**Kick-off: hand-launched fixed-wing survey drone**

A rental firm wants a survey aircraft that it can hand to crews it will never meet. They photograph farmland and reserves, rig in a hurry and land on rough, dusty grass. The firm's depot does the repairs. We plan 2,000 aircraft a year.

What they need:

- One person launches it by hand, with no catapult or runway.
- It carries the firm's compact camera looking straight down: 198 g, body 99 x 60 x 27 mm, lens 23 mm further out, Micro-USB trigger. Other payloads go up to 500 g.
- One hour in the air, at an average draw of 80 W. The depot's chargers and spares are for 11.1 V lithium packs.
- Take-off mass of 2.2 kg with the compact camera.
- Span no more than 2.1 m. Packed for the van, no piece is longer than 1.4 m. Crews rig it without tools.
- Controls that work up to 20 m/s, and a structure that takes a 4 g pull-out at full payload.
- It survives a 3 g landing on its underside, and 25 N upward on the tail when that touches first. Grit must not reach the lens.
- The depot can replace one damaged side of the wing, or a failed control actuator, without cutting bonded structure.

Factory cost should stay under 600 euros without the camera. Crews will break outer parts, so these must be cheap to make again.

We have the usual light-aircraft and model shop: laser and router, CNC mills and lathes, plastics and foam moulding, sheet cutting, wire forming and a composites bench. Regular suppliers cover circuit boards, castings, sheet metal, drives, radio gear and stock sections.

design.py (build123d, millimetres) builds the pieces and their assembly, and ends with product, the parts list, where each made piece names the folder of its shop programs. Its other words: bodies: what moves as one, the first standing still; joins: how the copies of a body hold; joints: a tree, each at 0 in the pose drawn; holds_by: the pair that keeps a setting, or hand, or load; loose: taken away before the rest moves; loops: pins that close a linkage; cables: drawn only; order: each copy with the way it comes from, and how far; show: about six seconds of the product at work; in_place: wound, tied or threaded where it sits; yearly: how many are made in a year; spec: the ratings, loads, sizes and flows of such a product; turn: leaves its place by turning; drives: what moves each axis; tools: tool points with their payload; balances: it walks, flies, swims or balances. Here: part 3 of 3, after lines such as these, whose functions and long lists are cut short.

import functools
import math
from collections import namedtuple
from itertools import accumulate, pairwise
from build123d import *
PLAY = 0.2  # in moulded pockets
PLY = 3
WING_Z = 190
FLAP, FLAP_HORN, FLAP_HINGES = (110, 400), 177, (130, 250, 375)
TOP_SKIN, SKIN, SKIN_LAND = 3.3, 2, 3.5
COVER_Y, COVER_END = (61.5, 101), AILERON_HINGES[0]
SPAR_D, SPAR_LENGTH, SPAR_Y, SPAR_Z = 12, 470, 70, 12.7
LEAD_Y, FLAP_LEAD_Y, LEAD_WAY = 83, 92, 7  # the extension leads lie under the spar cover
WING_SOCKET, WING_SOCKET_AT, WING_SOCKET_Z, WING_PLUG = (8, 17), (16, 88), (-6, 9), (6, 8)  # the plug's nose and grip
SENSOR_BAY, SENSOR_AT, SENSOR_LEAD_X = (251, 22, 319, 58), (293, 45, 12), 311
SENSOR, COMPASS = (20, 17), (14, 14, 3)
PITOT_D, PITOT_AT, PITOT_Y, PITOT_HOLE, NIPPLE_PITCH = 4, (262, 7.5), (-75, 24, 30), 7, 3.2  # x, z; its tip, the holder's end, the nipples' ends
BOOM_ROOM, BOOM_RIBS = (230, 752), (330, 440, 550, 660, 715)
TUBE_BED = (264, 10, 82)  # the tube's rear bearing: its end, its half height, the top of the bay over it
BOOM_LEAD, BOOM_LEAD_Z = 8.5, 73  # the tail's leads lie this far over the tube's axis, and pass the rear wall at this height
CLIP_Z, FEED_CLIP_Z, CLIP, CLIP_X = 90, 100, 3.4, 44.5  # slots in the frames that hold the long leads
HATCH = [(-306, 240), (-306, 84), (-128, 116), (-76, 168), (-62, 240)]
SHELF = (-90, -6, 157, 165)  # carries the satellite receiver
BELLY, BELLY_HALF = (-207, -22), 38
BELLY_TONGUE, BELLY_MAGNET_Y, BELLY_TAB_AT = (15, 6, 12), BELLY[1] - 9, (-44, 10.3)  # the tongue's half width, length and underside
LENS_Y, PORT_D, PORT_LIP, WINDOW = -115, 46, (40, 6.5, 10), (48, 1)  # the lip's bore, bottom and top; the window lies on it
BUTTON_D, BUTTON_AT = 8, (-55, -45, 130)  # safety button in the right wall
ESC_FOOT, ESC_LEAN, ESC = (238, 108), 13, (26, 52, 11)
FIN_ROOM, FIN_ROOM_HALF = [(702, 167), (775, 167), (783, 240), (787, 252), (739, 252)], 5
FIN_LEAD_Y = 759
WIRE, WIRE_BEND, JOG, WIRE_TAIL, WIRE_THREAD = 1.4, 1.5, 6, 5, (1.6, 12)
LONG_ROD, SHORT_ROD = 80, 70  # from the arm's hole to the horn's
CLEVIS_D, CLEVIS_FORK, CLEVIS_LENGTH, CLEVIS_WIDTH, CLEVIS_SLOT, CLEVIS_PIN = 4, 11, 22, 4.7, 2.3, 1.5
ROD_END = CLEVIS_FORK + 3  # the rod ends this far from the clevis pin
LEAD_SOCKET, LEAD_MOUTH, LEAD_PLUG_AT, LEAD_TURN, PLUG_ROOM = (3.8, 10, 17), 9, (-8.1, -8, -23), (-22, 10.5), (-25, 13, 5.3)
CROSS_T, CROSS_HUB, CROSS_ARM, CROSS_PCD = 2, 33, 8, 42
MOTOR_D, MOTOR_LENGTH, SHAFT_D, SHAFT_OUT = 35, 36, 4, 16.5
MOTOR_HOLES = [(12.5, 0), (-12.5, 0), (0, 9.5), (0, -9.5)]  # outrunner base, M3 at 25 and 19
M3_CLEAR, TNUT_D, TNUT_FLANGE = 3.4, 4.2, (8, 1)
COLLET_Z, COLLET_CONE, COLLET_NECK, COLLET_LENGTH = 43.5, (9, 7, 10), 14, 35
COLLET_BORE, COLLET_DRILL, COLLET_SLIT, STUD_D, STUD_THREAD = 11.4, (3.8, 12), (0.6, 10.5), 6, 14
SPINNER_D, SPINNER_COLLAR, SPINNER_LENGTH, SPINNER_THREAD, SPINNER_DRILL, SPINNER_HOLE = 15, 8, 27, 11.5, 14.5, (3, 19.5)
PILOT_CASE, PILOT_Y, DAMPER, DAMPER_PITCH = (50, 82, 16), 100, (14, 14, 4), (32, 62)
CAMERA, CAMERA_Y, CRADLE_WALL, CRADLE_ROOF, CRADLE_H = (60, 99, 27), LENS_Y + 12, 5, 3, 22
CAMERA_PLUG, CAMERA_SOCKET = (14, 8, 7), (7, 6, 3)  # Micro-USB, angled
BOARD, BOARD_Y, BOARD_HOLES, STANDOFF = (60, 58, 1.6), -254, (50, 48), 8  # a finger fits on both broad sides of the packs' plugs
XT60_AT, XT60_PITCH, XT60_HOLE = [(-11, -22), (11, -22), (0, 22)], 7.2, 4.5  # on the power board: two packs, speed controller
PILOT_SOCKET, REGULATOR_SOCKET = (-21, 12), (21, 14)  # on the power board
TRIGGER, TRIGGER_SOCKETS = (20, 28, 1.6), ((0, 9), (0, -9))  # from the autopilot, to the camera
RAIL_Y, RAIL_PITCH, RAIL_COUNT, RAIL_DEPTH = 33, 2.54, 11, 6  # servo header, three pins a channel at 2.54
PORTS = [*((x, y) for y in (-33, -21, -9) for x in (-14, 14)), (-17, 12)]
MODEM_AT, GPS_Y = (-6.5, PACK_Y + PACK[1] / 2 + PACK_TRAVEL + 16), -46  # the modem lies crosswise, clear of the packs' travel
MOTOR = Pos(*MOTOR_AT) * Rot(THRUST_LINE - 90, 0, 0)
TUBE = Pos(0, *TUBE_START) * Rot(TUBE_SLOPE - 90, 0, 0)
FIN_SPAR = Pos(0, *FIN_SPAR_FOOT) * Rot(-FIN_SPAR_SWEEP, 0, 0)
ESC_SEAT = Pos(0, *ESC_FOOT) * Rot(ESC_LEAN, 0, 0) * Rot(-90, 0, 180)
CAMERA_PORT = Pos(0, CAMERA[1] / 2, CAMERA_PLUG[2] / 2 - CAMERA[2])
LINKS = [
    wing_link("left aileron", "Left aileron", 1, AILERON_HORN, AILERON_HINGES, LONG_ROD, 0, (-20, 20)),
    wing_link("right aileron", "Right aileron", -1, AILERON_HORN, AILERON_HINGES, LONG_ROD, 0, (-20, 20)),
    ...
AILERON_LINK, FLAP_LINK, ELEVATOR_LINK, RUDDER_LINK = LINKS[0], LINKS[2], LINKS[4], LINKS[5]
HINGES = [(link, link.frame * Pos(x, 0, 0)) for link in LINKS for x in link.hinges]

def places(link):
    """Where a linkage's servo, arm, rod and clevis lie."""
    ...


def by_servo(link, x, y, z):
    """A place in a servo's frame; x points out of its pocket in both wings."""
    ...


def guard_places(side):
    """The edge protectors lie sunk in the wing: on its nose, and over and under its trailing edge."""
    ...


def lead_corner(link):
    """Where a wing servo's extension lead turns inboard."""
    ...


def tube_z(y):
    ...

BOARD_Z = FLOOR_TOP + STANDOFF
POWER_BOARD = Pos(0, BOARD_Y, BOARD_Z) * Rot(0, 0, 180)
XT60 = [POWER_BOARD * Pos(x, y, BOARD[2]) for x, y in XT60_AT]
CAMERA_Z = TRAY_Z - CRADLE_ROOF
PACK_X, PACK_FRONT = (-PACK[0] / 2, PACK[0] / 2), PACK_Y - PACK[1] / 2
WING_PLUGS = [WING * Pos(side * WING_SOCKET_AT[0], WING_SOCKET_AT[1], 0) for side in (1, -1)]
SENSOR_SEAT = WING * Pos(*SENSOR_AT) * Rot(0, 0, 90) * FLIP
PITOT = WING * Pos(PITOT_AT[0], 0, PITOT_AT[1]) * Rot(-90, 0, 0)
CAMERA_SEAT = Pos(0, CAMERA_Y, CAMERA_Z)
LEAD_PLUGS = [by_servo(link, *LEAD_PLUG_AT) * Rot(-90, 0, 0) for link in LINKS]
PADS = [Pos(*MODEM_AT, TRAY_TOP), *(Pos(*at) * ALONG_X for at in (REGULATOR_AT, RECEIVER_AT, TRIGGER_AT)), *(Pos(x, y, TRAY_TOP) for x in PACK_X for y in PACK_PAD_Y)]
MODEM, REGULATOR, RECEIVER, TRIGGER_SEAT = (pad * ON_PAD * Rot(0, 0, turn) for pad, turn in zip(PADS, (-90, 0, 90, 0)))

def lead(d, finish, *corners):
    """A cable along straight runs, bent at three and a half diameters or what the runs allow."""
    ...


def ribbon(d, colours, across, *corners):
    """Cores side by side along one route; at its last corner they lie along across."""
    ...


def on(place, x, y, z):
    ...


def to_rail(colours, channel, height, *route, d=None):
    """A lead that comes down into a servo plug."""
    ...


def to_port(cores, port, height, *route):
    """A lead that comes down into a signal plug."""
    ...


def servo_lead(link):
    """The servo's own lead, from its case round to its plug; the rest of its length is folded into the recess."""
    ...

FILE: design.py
def extension(link):
    """The first run of an extension lead, out of its socket."""
    x, y, z = LEAD_PLUG_AT
    return [by_servo(link, x, v, z).position for v in (y + LEAD_MOUTH - LEAD_SOCKET[2], LEAD_TURN[0])]


def wing_loop(side, v, front, high, low):
    """From the wing's plug, with a loop that lets the wing be lifted."""
    plug = on(WING_PLUGS[side < 0], 0, v, WING_SOCKET_Z[0] - WING_PLUG[1])
    return plug, (plug.X, plug.Y, high), (plug.X, front, high), (plug.X, front, low)


def wing_lead(link, channel):
    """From the servo's plug to the wing's socket, and on to the autopilot."""
    side, low, flap = link.hand, WING_Z + SKIN + LEAD_WAY - 2.2, link.rod == SHORT_ROD
    x, y, z = lead_corner(link) + Vector(0, 0, WING_Z)
    rib = FLAP_HINGES[0] if flap else COVER_END
    run = [(abs(x), z), (rib - 10, z), (rib - 50, low), (WING_SOCKET_AT[0] + WING_SOCKET[0] / 2, low)]
    loop = wing_loop(side, 5, 56, 154, 143) if flap else wing_loop(side, 0, 46, 160, 137)
    return [*ribbon(SERVO_CORE, SERVO_CORES, (0, 1, 0), extension(link)[0], *((side * u, y, w) for u, w in run)),
            *to_rail(SERVO_CORES, channel, loop[-1][2], *loop, (loop[0].X, PILOT_Y + 8, loop[-1][2]))]


def sensor_lead(side, size, port):
    """Out of the sensor bay, under the spar to the wing's socket, and on to the autopilot."""
    (x, y, z), low = SENSOR_AT, SKIN + 1.5
    run = [(x + size[0] / 2, y - 4, z - 1.4), (SENSOR_LEAD_X, y - 4, z - 1.4), (SENSOR_LEAD_X, y + 7, low),
           (SENSOR_LEAD_X, LEAD_Y, low), (WING_SOCKET_AT[0] + WING_SOCKET[0] / 2, LEAD_Y, low + 0.3)]
    return [*ribbon(SIGNAL_CORE, ("red", "black", "black", "black"), (0, 1, 0), *((side * u, v, WING_Z + w) for u, v, w in run)),
            *to_port(4, port, 131, *wing_loop(side, -5, 36, 166, 131))]


def from_plug(place, pole, height):
    """Up out of an XT60 plug."""
    pin = on(place, pole * XT60_PITCH / 2, 0, 24)
    return pin, Vector(pin.X, pin.Y, height)


def pack_lead(place, pole, finish):
    """Its loop lies over the pack, and lets the pack go aft by its travel."""
    pin, bend = from_plug(place, pole, 112)
    loop = [(PACK_FRONT - 6, 152), (PACK_FRONT + 22, 152), (PACK_FRONT + 22, 130), (PACK_FRONT - 13, 130), (PACK_FRONT - 13, 106), (PACK_FRONT, 106)]
    return lead(POWER_LEAD, finish, pin, bend, *((bend.X, y, z) for y, z in loop))


def controller_lead(pole, finish):
    """Along the right wall, the two poles side by side in the frames' slots."""
    x = -pole * (POWER_LEAD + PLAY) / 2
    wall = x + POWER_LEAD + 0.3 - CLIP_X
    return lead(POWER_LEAD, finish, *from_plug(XT60[2], pole, CLIP_Z), (x - 30, -262 + x, CLIP_Z), (wall, -216, CLIP_Z), (wall, 76, CLIP_Z),
                (x - 26, 136, 96), (x - 4, 185, 95), (-4 * pole, 207, 93), on(ESC_SEAT, 4 * pole, -16, 4), on(ESC_SEAT, 4 * pole, 0, 4))


def hose(k):
    """From a nipple of the pitot tube to the sensor."""
    start, end = on(PITOT, k * NIPPLE_PITCH / 2, 0, PITOT_Y[2]), on(SENSOR_SEAT, -3 * k, -11, 5)
    return lead(HOSE, "clear", start, (start.X, end.Y, start.Z), end)


def tail_lead(link, x, channel, *down):
    """Down the fin, forward over the boom tube and up to the header."""
    boom = [(x, y, tube_z(y) + BOOM_LEAD) for y in (tuple(down[-1])[1], BOOM_RIBS[0] - 14)]
    return to_rail(SERVO_CORES, channel, 118, *extension(link), *down, *boom, (x, TUBE_BED[0] + 10, BOOM_LEAD_Z), (x, 200, BOOM_LEAD_Z), (x, 165, 118))


SERVO_CORE, SIGNAL_CORE, POWER_LEAD, HOSE = 1.2, 0.9, 3.4, 3  # 26 AWG; 28 AWG; 14 AWG silicone; silicone
SUPPLY_CORE = 1.7  # 20 AWG, 7 A
SERVO_CORES, SUPPLY_CORES = ("orange", "red", "brown"), ("red", "black")
POLES = ((-1, "black rubber"), (1, "red rubber"))
SOCKET_TOP = BOARD_Z + BOARD[2] + 4
PILOT_FEED, REGULATOR_FEED = (tuple(on(POWER_BOARD, x, y, 0))[:2] for x, y in (PILOT_SOCKET, REGULATOR_SOCKET))
TRIGGER_IN, TRIGGER_OUT = (on(TRIGGER_SEAT, x, y, TRIGGER[2] + 4) for x, y in TRIGGER_SOCKETS)
SHUTTER = on(CAMERA_SEAT * CAMERA_PORT, CAMERA_PLUG[0] / 2, CAMERA_PLUG[1] / 2, 0)
# Rails: 11.1 V from two 3-cell packs in parallel, by XT60 and 14 AWG to the power board, where each pack has a 40 A fuse;
#   25 A at full throttle (31 A on full packs, 35 A peak) on through its shunts, one 40 A fuse of its own, XT60 and 14 AWG to the 50 A speed controller,
#   and by three 14 AWG leads to the motor (sensorless, braked electrically); if that fuse opens, the aircraft glides under control;
#   5.3 V 2 A from the power board's converter (2 A fuse) to the autopilot, which feeds receiver, modem, satellite receiver and buzzer,
#   and through the wing plugs the airspeed sensor and the compass;
#   5.5 V 5 A from the servo regulator (3.2 A in at most: 5 A fuse, 10 A JST VH plug, 20 AWG) by two 20 AWG pairs and two 3 A plugs to the servo header:
#   six servos (0.7 A stalled, 4.2 A in all, each with its own driver, potentiometer and extension lead) and the trigger board.
# The safety button blocks every output of the autopilot; pulling both XT60 plugs isolates the packs.
# The packs have no guard chip of their own: the autopilot turns home on low volts, the speed controller cuts off, and they are charged outside on a balancer.
# The packs' balance leads, the motor leads' 3.5 mm bullet plugs and the small plugs at the boards and sensors are left off
CABLES = [
    # Packs to power board, power board to speed controller, speed controller to motor
    *(pack_lead(place, *pole) for place in XT60[:2] for pole in POLES),
    *(controller_lead(*pole) for pole in POLES),
    *(lead(POWER_LEAD, finish, on(ESC_SEAT, -x, ESC[1], 4), on(ESC_SEAT, -x, ESC[1] + 7, 4), (x, 241, 177), on(MOTOR, x, MOTOR_D / 2 - 0.4, CROSS_T + 4))
      for x, finish in ((-4, "black rubber"), (0, "yellow rubber"), (4, "red rubber"))),
    # Throttle and the six servos
    *to_rail(("white", "black"), 5, 126, on(ESC_SEAT, 0, 0, 2), on(ESC_SEAT, 0, -9, 2), (0, 200, 100), (0, 170, 126)),
    *(core for link in LINKS for core in servo_lead(link)),
    *wing_lead(LINKS[0], 10), *wing_lead(LINKS[1], 0), *wing_lead(LINKS[2], 9), *wing_lead(LINKS[3], 1),
    *tail_lead(ELEVATOR_LINK, 1.2, 6, (0, FIN_ROOM[3][0] - 3, 248), (0, FIN_LEAD_Y, 190), (1.2, FIN_LEAD_Y, 150)),
    *tail_lead(RUDDER_LINK, -1.2, 4, on(places(RUDDER_LINK).servo, -6, LEAD_TURN[0], -42)),
    # Supply of the autopilot and of the servo header
    *to_port(6, 0, 104, (*PILOT_FEED, SOCKET_TOP), (*PILOT_FEED, CLIP_Z), (41, -225, CLIP_Z), (41, -10, CLIP_Z), (31, 4, 104), (31, 56, 104), (-14, 56, 104)),
    *ribbon(SUPPLY_CORE, SUPPLY_CORES, (1, 0, 0), (*REGULATOR_FEED, SOCKET_TOP + 12), (*REGULATOR_FEED, FEED_CLIP_Z), (-30, -225, FEED_CLIP_Z), (-42, -142, FEED_CLIP_Z),
            (-42, -8, FEED_CLIP_Z), on(REGULATOR, 5, -21, 6)),
    *(core for channel, x, z in ((2, -4, 109), (8, 4, 114)) for core in to_rail(
        SUPPLY_CORES, channel, z, on(REGULATOR, -x, 21, 5), on(REGULATOR, -x, 29, 5), (-24, 53, z), (-24, 120 - 2 * x, z), d=SUPPLY_CORE)),
    # Receiver and trigger board; the camera's lead has a loop, so that it is plugged outside
    *to_rail(SERVO_CORES, 3, 122, on(RECEIVER, 14, 6, 14), on(RECEIVER, 14, 6, 24)),
    *to_rail(SERVO_CORES, 7, 124, TRIGGER_IN, (-31, *tuple(TRIGGER_IN)[1:]), (-28, 46, 131), (-6, 70, 124)),
    *ribbon(SIGNAL_CORE, ("white", "black"), (0, 0, 1), TRIGGER_OUT, (-32, *tuple(TRIGGER_OUT)[1:]), (-32, TRIGGER_OUT.Y, 82), (-42, TRIGGER_OUT.Y, 72), (-42, TRIGGER_OUT.Y, 50),
            (-20, 45, SHUTTER.Z), (22, 45, SHUTTER.Z), (22, SHUTTER.Y, SHUTTER.Z), SHUTTER),
    # Modem, satellite receiver, buzzer, safety button, airspeed sensor and compass
    *to_port(4, 2, 99, on(MODEM, 0, -18, 10), on(MODEM, 0, -18, 28), (-24.5, 70, 99)),
    *to_port(6, 1, 120, (6, GPS_Y + 19, SHELF[3] + 8), (6, 12, SHELF[3] + 9), (6, 40, 120)),
    *to_port(2, 5, 116, (0, GPS_Y + 11, SHELF[2] - 3), (0, 14, SHELF[2] - 3), (0, 44, 116)),
    *to_port(3, 4, 127, (BUTTON_AT[0] + 13, *BUTTON_AT[1:]), (-31, *BUTTON_AT[1:]), (-31, -25, 140), (-26, 34, 140), (-10, 56, 127)),
    *sensor_lead(1, SENSOR, 3), *sensor_lead(-1, COMPASS, 6),
    # Pitot and static hoses
    hose(1), hose(-1),
]

# ---------------------------------------------------------------- product
def copies(name, *numbers):
    return [f"{name}-{n}" for n in numbers]


def every(name, count):
    return copies(name, *range(1, count + 1))


def way(place, x, y, z):
    return [round(v, 5) for v in on(place, x, y, z) - place.position]


def put(names, direction, travel):
    return {"put": [names] if isinstance(names, str) else names, "from": list(direction), "travel": travel}


def group(name, *steps):
    return {"group": name, "steps": list(steps)}


def foam(folder):
    return {"folder": folder, "material": "foam", "finish": "#f1f1ec plastic"}


def ply(folder):
    return {"folder": folder, "material": "plywood", "finish": "beech"}


def nylon(folder):
    return {"folder": folder, "material": "PA6", "finish": "white plastic"}


def bought(name, finish, grams, material="ABS", **more):
    return {"bought": name, "finish": finish, "material": material, "grams": grams, **more}


def carbon(name, grams):
    return bought(f"carbon fibre {name}", "black plastic", grams, "carbon fibre")


def tapped(d, pitch, start, end, male=False):
    return {"male": male, "d": d, "pitch": pitch, "from": list(start), "to": list(end)}


LEFT, RIGHT = "Left shell-1", "Right shell-1"
SERVO = "micro servo 13 g, metal gears, 6 V 0.22 N m"
OUTRUNNER = "brushless outrunner motor 3536, 1100 rpm/V, 11.1 V 385 W"
ADAPTER = "propeller adapter, 4 mm to M6"
HINGE_POINT = "pinned nylon hinge point 2.4 mm"
CARRIERS = ["Left wing-1", "Right wing-1", "Left wing-1", "Right wing-1", "Tailplane-1", LEFT]
SERVO_SEATS = [*CARRIERS[:4], RIGHT, RIGHT]
RODS = [*every("Long pushrod", 2), *every("Short pushrod", 4)]
SPINNING = ["Motor rotor-1", "Collet-1", "Drive washer-1", "Propeller-1", "Propeller washer-1", "Spinner-1"]
BETWEEN = ["Boom tube-1", "Boom former-1", "Fin spar-1", "Firewall-1", "Nose floor-1", "Avionics tray-1", "Tail seat-1", *every("Wing dowel", 2)]
PACK_PADS = copies("Pad", *range(5, len(PADS) + 1))
SHAFT = way(MOTOR, 0, 0, 1)
bodies, joins, joints, loops, drives, hang, connect = {"frame": [LEFT]}, [], [], [], [], [], []
for n, (link, carrier, seat, rod) in enumerate(zip(LINKS, CARRIERS, SERVO_SEATS, RODS), 1):
    at, surface, axis = places(link), f"{link.piece}-1", way(link.frame, -1, 0, 0)
    mine = [k for k, (owner, _) in enumerate(HINGES, 1) if owner is link]
    screws, down, aft = copies("Horn screw", 2 * n - 1, 2 * n), way(link.frame, 0, 0, -1), way(link.frame, 0, 1, 0)
    bodies[link.name] = [surface, f"Horn-{n}", f"Backing plate-{n}", *screws, *copies("Hinge tongue", *mine)]
    bodies[f"{link.name} arm"] = [f"Servo output-{n}", f"Servo arm-{n}", f"Arm screw-{n}"]
    bodies[f"{link.name} rod"] = [rod, f"Clevis-{n}", f"Clevis keeper-{n}"]
    plug = f"Servo plug-{RAIL_COUNT + n}"
    joins += [[f"Servo case-{n}", seat, "glue"], [f"Clevis keeper-{n}", f"Clevis-{n}", "press"], [f"Lead socket-{n}", seat, "glue"], [plug, f"Lead socket-{n}", "press"]]
    joins += [pair for k in mine for pair in ([f"Hinge fork-{k}", carrier, "glue"], [f"Hinge tongue-{k}", surface, "glue"])]
    joints += [{"name": link.name, "type": "hinge", "on": "frame", "moves": link.name, "at": list(link.frame.position), "axis": axis, "range": list(link.travel)},
               {"name": f"{link.name} servo", "type": "hinge", "on": "frame", "moves": f"{link.name} arm", "at": list(at.arm.position), "axis": axis},
               {"name": f"{link.name} rod", "type": "hinge", "on": f"{link.name} arm", "moves": f"{link.name} rod", "at": list(at.rod.position), "axis": axis}]
    loops.append({"between": [f"{link.name} rod", link.name], "at": list(at.clevis.position), "axis": axis})
    # The horn is 1.5 times the arm: 0.22 N m and 500 degrees a second at the servo, less a tenth in the linkage; a third of its stall torque is rated
    drives.append({"joint": link.name, "by": [f"Servo case-{n}", f"Servo output-{n}"], "rated": 0.1, "peak": 0.3, "speed": 310, "brake": False})
    hang.append([group(link.name, {"put": [surface]}, put(f"Horn-{n}", down, 20), put(f"Backing plate-{n}", way(link.frame, 0, 0, 1), 15), put(screws, down, 20),
                       *(put([f"Hinge fork-{k}", f"Hinge tongue-{k}"], way(link.frame, 0, -1, 0), 20) for k in mine)),
                 put(f"@{link.name}", aft, 25)])
    shaft = way(at.arm, 0, 0, 1)
    # The servo is plugged in the open, and follows its plug into the pocket; the clevis snaps onto the horn
    pair = group(f"{link.name} lead", {"put": [f"Lead socket-{n}"]}, put(plug, way(LEAD_PLUGS[n - 1], 0, 0, 1), 10))
    linkage = [{"put": [rod]}, {"put": [f"Servo arm-{n}"], "along": rod},
               group(f"{link.name} clevis", {"put": [f"Clevis-{n}"]}, put(f"Clevis keeper-{n}", way(at.rod, -1, 0, 0), 20)),
               put(f"@{link.name} clevis", way(at.rod, 1, 0, 0), 15)]
    servo = [f"Servo case-{n}", f"Servo output-{n}"]
    if link is ELEVATOR_LINK:  # its servo goes into the fin along its shaft
        connect.append([pair, {"put": [f"@{link.name} lead"], "path": [[0, 0, -LEAD_PLUG_AT[0]], [30, 0, 0]]}, put(servo, shaft, 30),
                        group(f"{link.name} rod", *linkage), put(f"@{link.name} rod", shaft, 15), put(f"Arm screw-{n}", shaft, 10)])
    else:
        connect.append([pair, put(f"@{link.name} lead", down, 25),
                        group(f"{link.name} rod", *linkage, put(servo, [-v for v in shaft], 10), put(f"Arm screw-{n}", shaft, 10)), put(f"@{link.name} rod", down, 30)])
bodies["propeller"] = SPINNING
bodies["lens plug"] = ["Lens plug-1"]
ABOVE, BELOW, PORT_SIDE, STARBOARD = (0, 0, 1), (0, 0, -1), (1, 0, 0), (-1, 0, 0)
AHEAD = [-v for v in SHAFT]


def wing_steps(n, wing, *sensors):
    """The extension leads and the sensor's lead are laid with the socket, before the skin and the spar cover close the wing."""
    guards = [put(f"Edge protector-{3 * n - 2 + k}", way(place, 0, 0, 1), 10) for k, place in enumerate(guard_places(1))]
    return [{"put": [wing]}, group(f"spar {n}", {"put": [f"Spar-{n}"]}, put(f"Outer spar-{n}", (PORT_SIDE, STARBOARD)[n - 1], 55)), put(f"@spar {n}", BELOW, 25),
            put(f"Wing socket-{n}", BELOW, 15), put(f"Wing skin-{n}", BELOW, 10), put(f"Spar cover-{n}", BELOW, 15), *guards,
            *sensors, put(f"Sensor cover-{n}", BELOW, 10), put(f"Wing plug-{n}", BELOW, 10), *hang[n - 1], *hang[n + 1], *connect[n - 1], *connect[n + 1]]


product = {
    "name": "Hand-launched fixed-wing survey drone",
    "yearly": 2000,
    "pieces": {
        "Left shell": foam("left_shell"), "Right shell": foam("right_shell"), "Nose hatch": foam("nose_hatch"), "Belly panel": foam("belly_panel"),
        "Lens plug": foam("lens_plug"), "Side door": foam("side_door"), "Left wing": foam("left_wing"), "Right wing": foam("right_wing"),
        "Wing skin": foam("wing_skin"), "Spar cover": foam("spar_cover"), "Sensor cover": foam("sensor_cover"),
        "Left aileron": foam("left_aileron"), "Right aileron": foam("right_aileron"),
        "Left flap": foam("left_flap"), "Right flap": foam("right_flap"), "Elevator": foam("elevator"), "Rudder": foam("rudder"), "Tailplane": foam("tailplane"),
        "Camera cradle": {**foam("camera_cradle"), "finish": "dark grey plastic"}, "Battery stop": {**foam("battery_stop"), "finish": "dark grey plastic"},
        "Tail bumper": {"folder": "tail_bumper", "material": "rubber EPDM", "finish": "black rubber"},
        "Edge protector": ply("edge_protector"), "Tail seat": ply("tail_seat"), "Tail strip": ply("tail_strip"), "Firewall": ply("firewall"),
        "Nose floor": ply("nose_floor"), "Avionics tray": ply("avionics_tray"), "Boom former": ply("boom_former"),
        "Horn": nylon("horn"), "Backing plate": nylon("backing_plate"),
        **{name: {"folder": name.lower().replace(" ", "_"), "material": "stainless spring steel 301", "finish": "stainless steel",
                  "threads": [tapped(WIRE_THREAD[0], 0.35, (length - ROD_END - WIRE_THREAD[1], JOG / 2, 0), (length - ROD_END, JOG / 2, 0), True)]}
           for name, length in (("Long pushrod", LONG_ROD), ("Short pushrod", SHORT_ROD))},
        "Power board": {"folder": "power_board", "material": "FR4", "finish": "green plastic"},
        "Trigger board": {"folder": "trigger_board", "material": "FR4", "finish": "green plastic"},
        "Motor cross": bought("cross mount for a 35 mm outrunner", "aluminium", 5.2, "aluminium 5052-H32"),
        "Collet": bought(f"collet of a {ADAPTER}", "aluminium", 2.9, "aluminium 7075-T6",
                         threads=[tapped(STUD_D, 1, (0, 0, COLLET_LENGTH - STUD_THREAD), (0, 0, COLLET_LENGTH), True)]),
        "Drive washer": bought(f"cone of a {ADAPTER}", "aluminium", 3.1, "aluminium 6061-T6"),
        "Spinner": bought(f"spinner nut of a {ADAPTER}", "aluminium", 7.8, "aluminium 6061-T6", threads=[tapped(STUD_D, 1, (0, 0, 0), (0, 0, SPINNER_THREAD))]),
        "Clevis": bought("nylon snap clevis for an M1.6 rod", "white plastic", 0.25, "PA6", flexible=True,
                         threads=[tapped(WIRE_THREAD[0], 0.35, (-CLEVIS_LENGTH, 0, 0), (-CLEVIS_FORK, 0, 0))]),
        "Clevis keeper": bought("silicone clevis keeper 4 x 3", "#e8e8e4 rubber", 0.04, "silicone"),
        "Boom tube": carbon("tube 12 x 10 x 660", 34.2), "Wing dowel": carbon("tube 6 x 4 x 148", 3.5), "Fin spar": carbon("tube 6 x 4 x 195", 4.6),
        # The spars are the joiner's sockets: their hoop plies keep the mouths from splitting
        "Spar": carbon("roll-wrapped 0/90 tube 12 x 10 x 470", 24.5), "Outer spar": carbon("roll-wrapped telescoping tube 9.9 x 8.9 x 380", 8.4),
        "Joiner": carbon("telescoping tube 9.9 x 8 x 600", 25), "Wing pin": carbon("tube 6 x 4 x 100", 2.3), "Tail rod": carbon("rod 3 x 440", 4.7),
        "Wing band": bought("rubber wing band 150 x 8 x 1.4", "#c9a27c rubber", 3.2, "rubber NR"),
        "Lens window": bought("hard-coated optical acrylic window 48 x 1", "clear", 2.2, "acrylic"),
        "Lens collar": bought("soft polyurethane foam ring 47 x 40 x 22, self-adhesive at one end", "dark grey plastic", 0.4, "foam"),
        "Battery label": bought("printed self-adhesive cloth label 40 x 26", "white fabric", 0.2, "fabric"),
        "Door tab": bought("self-adhesive cloth pull tab 16 x 25", "black fabric", 0.1, "fabric"),
        "Belly tab": bought("self-adhesive cloth pull tab 16 x 25", "white fabric", 0.1, "fabric"),
        # Four pads of 0.03 MPa give 6 N/mm: the autopilot swings at 63 Hz, a third of the propeller's speed
        "Damper": bought("self-adhesive autopilot damping pad, soft polyurethane foam, 14 x 14 x 4", "dark grey plastic", 0.12, "foam"),
        "Tail sleeve": bought("round spacer 6 x 3.2 x 18", "aluminium", 1, "aluminium 6061-T6"),
        "Wing socket": bought("keyed wing socket, 10 poles, 5 A", "#2e7d4f plastic", 1.6, "PA6"),
        "Wing plug": bought("keyed wing plug, 10 poles, 5 A", "#2e7d4f plastic", 1.4, "PA6"),
        "Frame magnet": {"bought": "MAGNET 8x3"}, "Hatch magnet": {"bought": "MAGNET 8x3"},
        "Hinge fork": bought(HINGE_POINT, "white plastic", 0.1, "PA6"), "Hinge tongue": bought(HINGE_POINT, "white plastic", 0.07, "PA6"),
        "Servo case": bought(SERVO, "black plastic", 12),
        "Servo output": bought(SERVO, "brass", 1, "brass C360", threads=[tapped(2, 0.4, (0, 0, -0.5), (0, 0, -5.5))]),
        "Servo arm": bought("servo arm, 21 teeth, 12 mm", "white plastic", 0.2, "PA6"),
        "Arm screw": {"bought": "ISO7045 M2x5"}, "Horn screw": {"bought": "TAPPING 2x8"},
        "Tail screw": {"bought": "ISO7045 M3x25"}, "Motor screw": {"bought": "ISO7045 M3x6"}, "Board screw": {"bought": "ISO7045 M3x6"},
        "Cross screw": {"bought": "ISO4762 M3x6"}, "Propeller washer": {"bought": "ISO7089 M6"},
        "T-nut": bought("pronged T-nut M3", "zinc steel", 0.5, "steel DC01", threads=[tapped(3, 0.5, (0, 0, -TNUT_FLANGE[1]), (0, 0, PLY - 0.2))]),
        "Standoff": bought("aluminium hexagon spacer M3 x 8", "aluminium", 0.4, "aluminium 6061-T6", threads=[tapped(3, 0.5, (0, 0, 0), (0, 0, STANDOFF))]),
        "Motor stator": bought(OUTRUNNER, "copper", 60, "aluminium 6061-T6", threads=[tapped(3, 0.5, (x, y, 0), (x, y, 6)) for x, y in MOTOR_HOLES]),
        "Motor rotor": bought(OUTRUNNER, "#c8742c paint", 42, "steel C45"),
        "Propeller": bought("pusher propeller 9 x 6 inch", "#2b2d30 plastic", 16, "PA6-GF30"),
        "Speed controller": bought("brushless speed controller 50 A, 2 to 4 cells, with brake and low-voltage cut-off", "#27408b plastic", 42),
        "Battery": bought("lithium polymer battery pack 3S 11.1 V 4000 mAh 20C, with balance lead", "#1f4fa0 plastic", 306),
        "Battery strap": bought("hook-and-loop strap 16 x 280", "black fabric", 2.5, "fabric"),
        "Camera strap": bought("hook-and-loop strap 12 x 240", "black fabric", 1.6, "fabric"),
        "Pad": bought("self-adhesive hook-and-loop pad 16 x 18", "black fabric", 0.3, "fabric"),
        "Camera": bought("compact camera 12 MP with its own cell", "#303236 plastic", 198),
        "Power socket": bought("XT60 board socket 60 A", "yellow plastic", 3.5, "PA6"), "Power plug": bought("XT60 plug 60 A", "yellow plastic", 3.3, "PA6"),
        "Autopilot": bought("autopilot 5 V 1.5 W with gyroscopes, accelerometers and barometer", "#202226 plastic", 38),
        "Servo plug": bought("servo plug, 3 pins at 2.54", "black plastic", 0.3), "Signal plug": bought("latching signal plug, 1.25 pitch", "white plastic", 0.2),
        "Lead socket": bought("servo extension socket, 3 pins at 2.54", "black plastic", 0.5), "Camera plug": bought("angled Micro-USB plug", "black plastic", 1),
        "Modem": bought("telemetry modem 915 MHz 5 V 1 W with aerial", "#3a3d42 plastic", 20),
        "Servo regulator": bought("switching regulator 5.5 V 5 A", "#2e7d4f plastic", 12),
        "Receiver": bought("radio control receiver 2.4 GHz 5 V 0.5 W", "black plastic", 16),
        "Satellite receiver": bought("GPS receiver 5 V 0.3 W", "#202226 plastic", 16), "Compass": bought("three-axis compass module 5 V", "#27408b plastic", 1),
        "Buzzer": bought("piezo buzzer 22 mm 5 V", "black plastic", 2),
        "Airspeed sensor": bought("differential pressure sensor module 5 V", "#2e7d4f plastic", 3.5),
        "Pitot tube": bought("pitot-static tube 4 x 105 with plug-in holder", "aluminium", 3.5, "aluminium 6061-T6"),
        "Safety button": bought("safety push button 8 mm with lamp", "red plastic", 1.5),
    },
    "bodies": bodies,
    "joins": [
        *joins,
        # Servos and their sockets, speed controller, sensors and their covers, pitot tube and buzzer are set in hot glue, which peels off when one is changed
        *([name, LEFT, "glue"] for name in (RIGHT, *BETWEEN, "Tail bumper-1", "Satellite receiver-1", "Buzzer-1", "Speed controller-1",
                                           *every("Frame magnet", 4))),
        *([name, RIGHT, "glue"] for name in (*BETWEEN, "Safety button-1", *copies("Pad", 2, 3, 4))),
        ["Boom former-1", "Boom tube-1", "glue"], ["Boom former-1", "Avionics tray-1", "glue"], ["Fin spar-1", "Tail seat-1", "glue"],
        *([f"Hatch magnet-{n}", lid, "glue"] for n, lid in enumerate(("Nose hatch-1", "Belly panel-1", "Side door-1", "Side door-1"), 1)),
        *([f"Hatch magnet-{n}", f"Frame magnet-{n}", "magnet"] for n in range(1, 5)),
        ["Lens window-1", "Belly panel-1", "glue"], ["Belly tab-1", "Belly panel-1", "glue"], ["Door tab-1", "Side door-1", "glue"],
        ["Lens collar-1", "Camera-1", "glue"], ["Battery label-1", "Nose hatch-1", "glue"],
        *([f"{part}-{n}", wing, "glue"] for n, wing in enumerate(CARRIERS[:2], 1) for part in ("Spar", "Outer spar", "Wing skin", "Spar cover", "Sensor cover", "Wing socket")),
        *([f"Outer spar-{n}", f"Spar-{n}", "glue"] for n in (1, 2)), *([f"Edge protector-{n}", CARRIERS[n > 3], "glue"] for n in range(1, 7)),
        ["Pitot tube-1", "Left wing-1", "glue"], ["Airspeed sensor-1", "Left wing-1", "glue"], ["Compass-1", "Right wing-1", "glue"],
        *([name, "Tailplane-1", "glue"] for name in every("Tail sleeve", 2)),
        ["Joiner-1", "Spar-1", "glue"], ["Wing pin-1", "Left wing-1", "glue"], ["Tail rod-1", "Tailplane-1", "glue"], ["Tail strip-1", "Tailplane-1", "glue"],
        # The bands are hooked on the dowels, not knotted
        *([f"Wing band-{n}", name, "tie"] for n in range(1, 7) for name in (CARRIERS[n > 3], *every("Wing dowel", 2))),
        *([f"T-nut-{n}", "Firewall-1" if n < 5 else "Tail seat-1", "press"] for n in range(1, 7)),
        # The spinner nut draws the slit cone shut; there is no screw across the slit
        ["Collet-1", "Motor rotor-1", "clamp"],
        # The straps close by hook and loop
        *([strap, name, "tie"] for strap in every("Battery strap", 2) for name in ("Avionics tray-1", *every("Battery", 2))),
        *([name, "Avionics tray-1", "glue"] for name in ("Battery stop-1", "Pad-1", *PACK_PADS)),
        *([strap, name, "tie"] for strap in every("Camera strap", 2) for name in ("Avionics tray-1", "Camera-1")), ["Camera cradle-1", "Avionics tray-1", "glue"],
        *([damper, name, "glue"] for damper in every("Damper", 4) for name in ("Avionics tray-1", "Autopilot-1")),
        # Each pad is two stuck-on halves that part at their hooks, so that its unit peels off
        *([f"Pad-{n}", unit, "glue"] for n, unit in enumerate(("Modem-1", "Servo regulator-1", "Receiver-1", "Trigger board-1"), 1)),
        *([f"Power socket-{n}", "Power board-1", "solder"] for n in range(1, 4)),
        # Plugs hold by their sprung contacts or latches and pull out by hand
        *([f"Power plug-{n}", f"Power socket-{n}", "press"] for n in range(1, 4)), *([f"Wing plug-{n}", f"Wing socket-{n}", "press"] for n in (1, 2)),
        *([name, "Autopilot-1", "press"] for name in (*every("Servo plug", RAIL_COUNT), *every("Signal plug", len(PORTS)))), ["Camera plug-1", "Camera-1", "press"],
    ],
    "joints": [
        *joints,
        {"name": "propeller", "type": "hinge", "on": "frame", "moves": "propeller", "at": list(MOTOR.position), "axis": SHAFT},
        {"name": "lens plug", "type": "slide", "on": "frame", "moves": "lens plug", "at": [0, LENS_Y, 0], "axis": list(BELOW), "range": [0, 20], "loose": True,
         "holds_by": ["Lens plug-1", "Belly panel-1"]},
    ],
    "loops": loops,
    # Direct drive: 0.0087 N m an ampere, 28 A rated and 35 A peak; 12,200 rpm unloaded
    "drives": [*drives, {"joint": "propeller", "by": ["Motor stator-1", "Motor rotor-1"], "rated": 0.24, "peak": 0.3, "speed": 73200, "brake": False}],
    "tools": [{"on": "Camera-1", "at": [0, LENS_Y, CAMERA_Z - CAMERA[2]], "payload_kg": 0.5}],
    "balances": True,  # it has no undercarriage, and lies on its belly and one wing tip
    "cables": CABLES,
    "order": [
        {"put": [LEFT]},
        group("boom", {"put": ["Boom tube-1"]}, put("Boom former-1", way(TUBE, 0, 0, -1), 15)), put("@boom", STARBOARD, 50),
        group("firewall", {"put": ["Firewall-1"]}, put(every("T-nut", 4), AHEAD, 10)), put("@firewall", STARBOARD, 40),
        group("tail seat", {"put": ["Tail seat-1"]}, put(copies("T-nut", 5, 6), BELOW, 10), put("Fin spar-1", way(FIN_SPAR, 0, 0, -1), 10)),
        put("@tail seat", STARBOARD, 20),
        group("floor", {"put": ["Nose floor-1"]}, put(every("Standoff", 4), ABOVE, 10), put(every("Board screw", 4), BELOW, 10),
              group("power board", {"put": ["Power board-1"]}, put(every("Power socket", 3), ABOVE, 10)), put("@power board", ABOVE, 15),
              put(copies("Board screw", 5, 6, 7, 8), ABOVE, 10)),
        put("@floor", STARBOARD, 60),
        group("deck", {"put": ["Avionics tray-1"]}, put("Camera cradle-1", BELOW, 15), put("Battery stop-1", ABOVE, 10), put(["Pad-1", *PACK_PADS], ABOVE, 5),
              put(every("Damper", 4), ABOVE, 5), put(["Modem-1", "Autopilot-1"], ABOVE, 20)),
        put("@deck", STARBOARD, 60),
        put(every("Frame magnet", 2), STARBOARD, 15), put(["Tail bumper-1", "Satellite receiver-1", "Buzzer-1"], STARBOARD, 30),
        group("right side", {"put": [RIGHT]}, put(copies("Pad", 2, 3, 4), PORT_SIDE, 60), put(["Servo regulator-1", "Receiver-1", "Trigger board-1"], PORT_SIDE, 60)),
        # The tail's extension leads are laid in their open way before the shells close; their sockets hang out of the servo pockets
        put("@right side", STARBOARD, 80),
        put(every("Wing dowel", 2), PORT_SIDE, 150), put(copies("Frame magnet", 3, 4), PORT_SIDE, 20), put("Safety button-1", STARBOARD, 20),
        *hang[5], *connect[5], *connect[4],
        group("tailplane", {"put": ["Tailplane-1"]}, put("Tail rod-1", ABOVE, 10), put(every("Tail sleeve", 2), ABOVE, 20), put("Tail strip-1", ABOVE, 10), *hang[4]),
        put("@tailplane", ABOVE, 30), put(every("Tail screw", 2), ABOVE, 30),
        put("Speed controller-1", way(ESC_SEAT, 0, 0, 1), 20),
        group("motor", {"put": ["Motor stator-1", "Motor rotor-1"]}, put("Motor cross-1", AHEAD, 10), put(every("Motor screw", 4), AHEAD, 10)),
        put("@motor", SHAFT, 20), put(every("Cross screw", 4), SHAFT, 50),
        group("camera", {"put": ["Camera-1"]}, put("Camera plug-1", (0, 1, 0), 10), put("Lens collar-1", BELOW, 25)), put("@camera", BELOW, 70), {"put": every("Camera strap", 2), "in_place": "threaded"},
        put("Power plug-3", ABOVE, 12),
        put(every("Signal plug", len(PORTS)), ABOVE, 10), *(put(plug, ABOVE, 15) for plug in every("Servo plug", RAIL_COUNT)),
        group("right wing", *wing_steps(2, "Right wing-1", put("Compass-1", BELOW, 20))),
        group("wing", *wing_steps(1, "Left wing-1", put("Airspeed sensor-1", BELOW, 20), put("Pitot tube-1", (0, -1, 0), 35)),
              put("Wing pin-1", STARBOARD, 55), put("Joiner-1", STARBOARD, 305), put("@right wing", STARBOARD, 305)),
        # The wing's plugs hang on the fuselage's leads, and are pushed in while the wing is held above its saddle
        put("@wing", ABOVE, 60), {"put": every("Wing band", 6), "in_place": "wound"},
        group("belly", {"put": ["Belly panel-1"]}, put(["Hatch magnet-2", "Lens window-1"], ABOVE, 15), put("Belly tab-1", PORT_SIDE, 10), put("Lens plug-1", BELOW, 15)),
        {"put": ["@belly"], "turn": {"at": [0, BELLY[0], BELLY_TONGUE[2]], "axis": [1, 0, 0], "angle": -12}, "from": [0, 0.96, -0.28], "travel": 70},
        group("door", {"put": ["Side door-1"]}, put(copies("Hatch magnet", 3, 4), STARBOARD, 10), put("Door tab-1", (0, 1, 0), 10)), put("@door", PORT_SIDE, 30),
        put("Collet-1", SHAFT, 15), put("Drive washer-1", SHAFT, 40), put("Propeller-1", SHAFT, 25), put("Propeller washer-1", SHAFT, 15), put("Spinner-1", SHAFT, 15),
        # The packs go in last, when no hand is at the propeller
        *({"put": [name], "path": [[0, 0, 20], [0, -70, 0], [0, 0, 120]]} for name in every("Battery", 2)), {"put": every("Battery strap", 2), "in_place": "threaded"},
        put(every("Power plug", 2), ABOVE, 12),
        group("hatch", {"put": ["Nose hatch-1"]}, put(["Hatch magnet-1", "Battery label-1"], BELOW, 10)),
        {"put": ["@hatch"], "turn": {"at": [0, HATCH[0][0], 102], "axis": [1, 0, 0], "angle": 15}, "from": [0, 0.7, 0.7], "travel": 80},
    ],
    "show": [
        {"move": {"left flap": 12, "right flap": 12, "propeller": 540}, "seconds": 0.8, "steady": True},
        {"move": {"elevator": -20, "propeller": 1620}, "seconds": 1, "steady": True},
        {"move": {"left flap": 0, "right flap": 0, "elevator": -5, "left aileron": -20, "right aileron": 20, "rudder": 25, "propeller": 2880}, "seconds": 1.2, "steady": True},
        {"move": {"left aileron": 20, "right aileron": -20, "rudder": -25, "propeller": 4320}, "seconds": 1.4, "steady": True},
        {"move": {"left aileron": 0, "right aileron": 0, "rudder": 0, "elevator": 15, "left flap": 30, "right flap": 30, "propeller": 5220}, "seconds": 1.2, "steady": True},
        {"move": {"elevator": 0, "left flap": 0, "right flap": 0, "propeller": 5400}, "seconds": 0.8, "steady": True},
    ],
    "spec": {"grams": 2200, "size": [1880, None, None], "volts": 11.1, "watts": 80, "run_hours": 1,
             "loads": [{"on": "Spar-1", "newtons": 49, "way": list(ABOVE), "at": [400, SPAR_Y, WING_Z + SPAR_Z]},
                       {"on": "Outer spar-1", "newtons": 15, "way": list(ABOVE), "at": [735, SPAR_Y, WING_Z + SPAR_Z]},
                       {"on": "Motor cross-1", "newtons": 15, "way": AHEAD}, {"on": "Tail bumper-1", "newtons": 25, "way": list(ABOVE)}]},
}
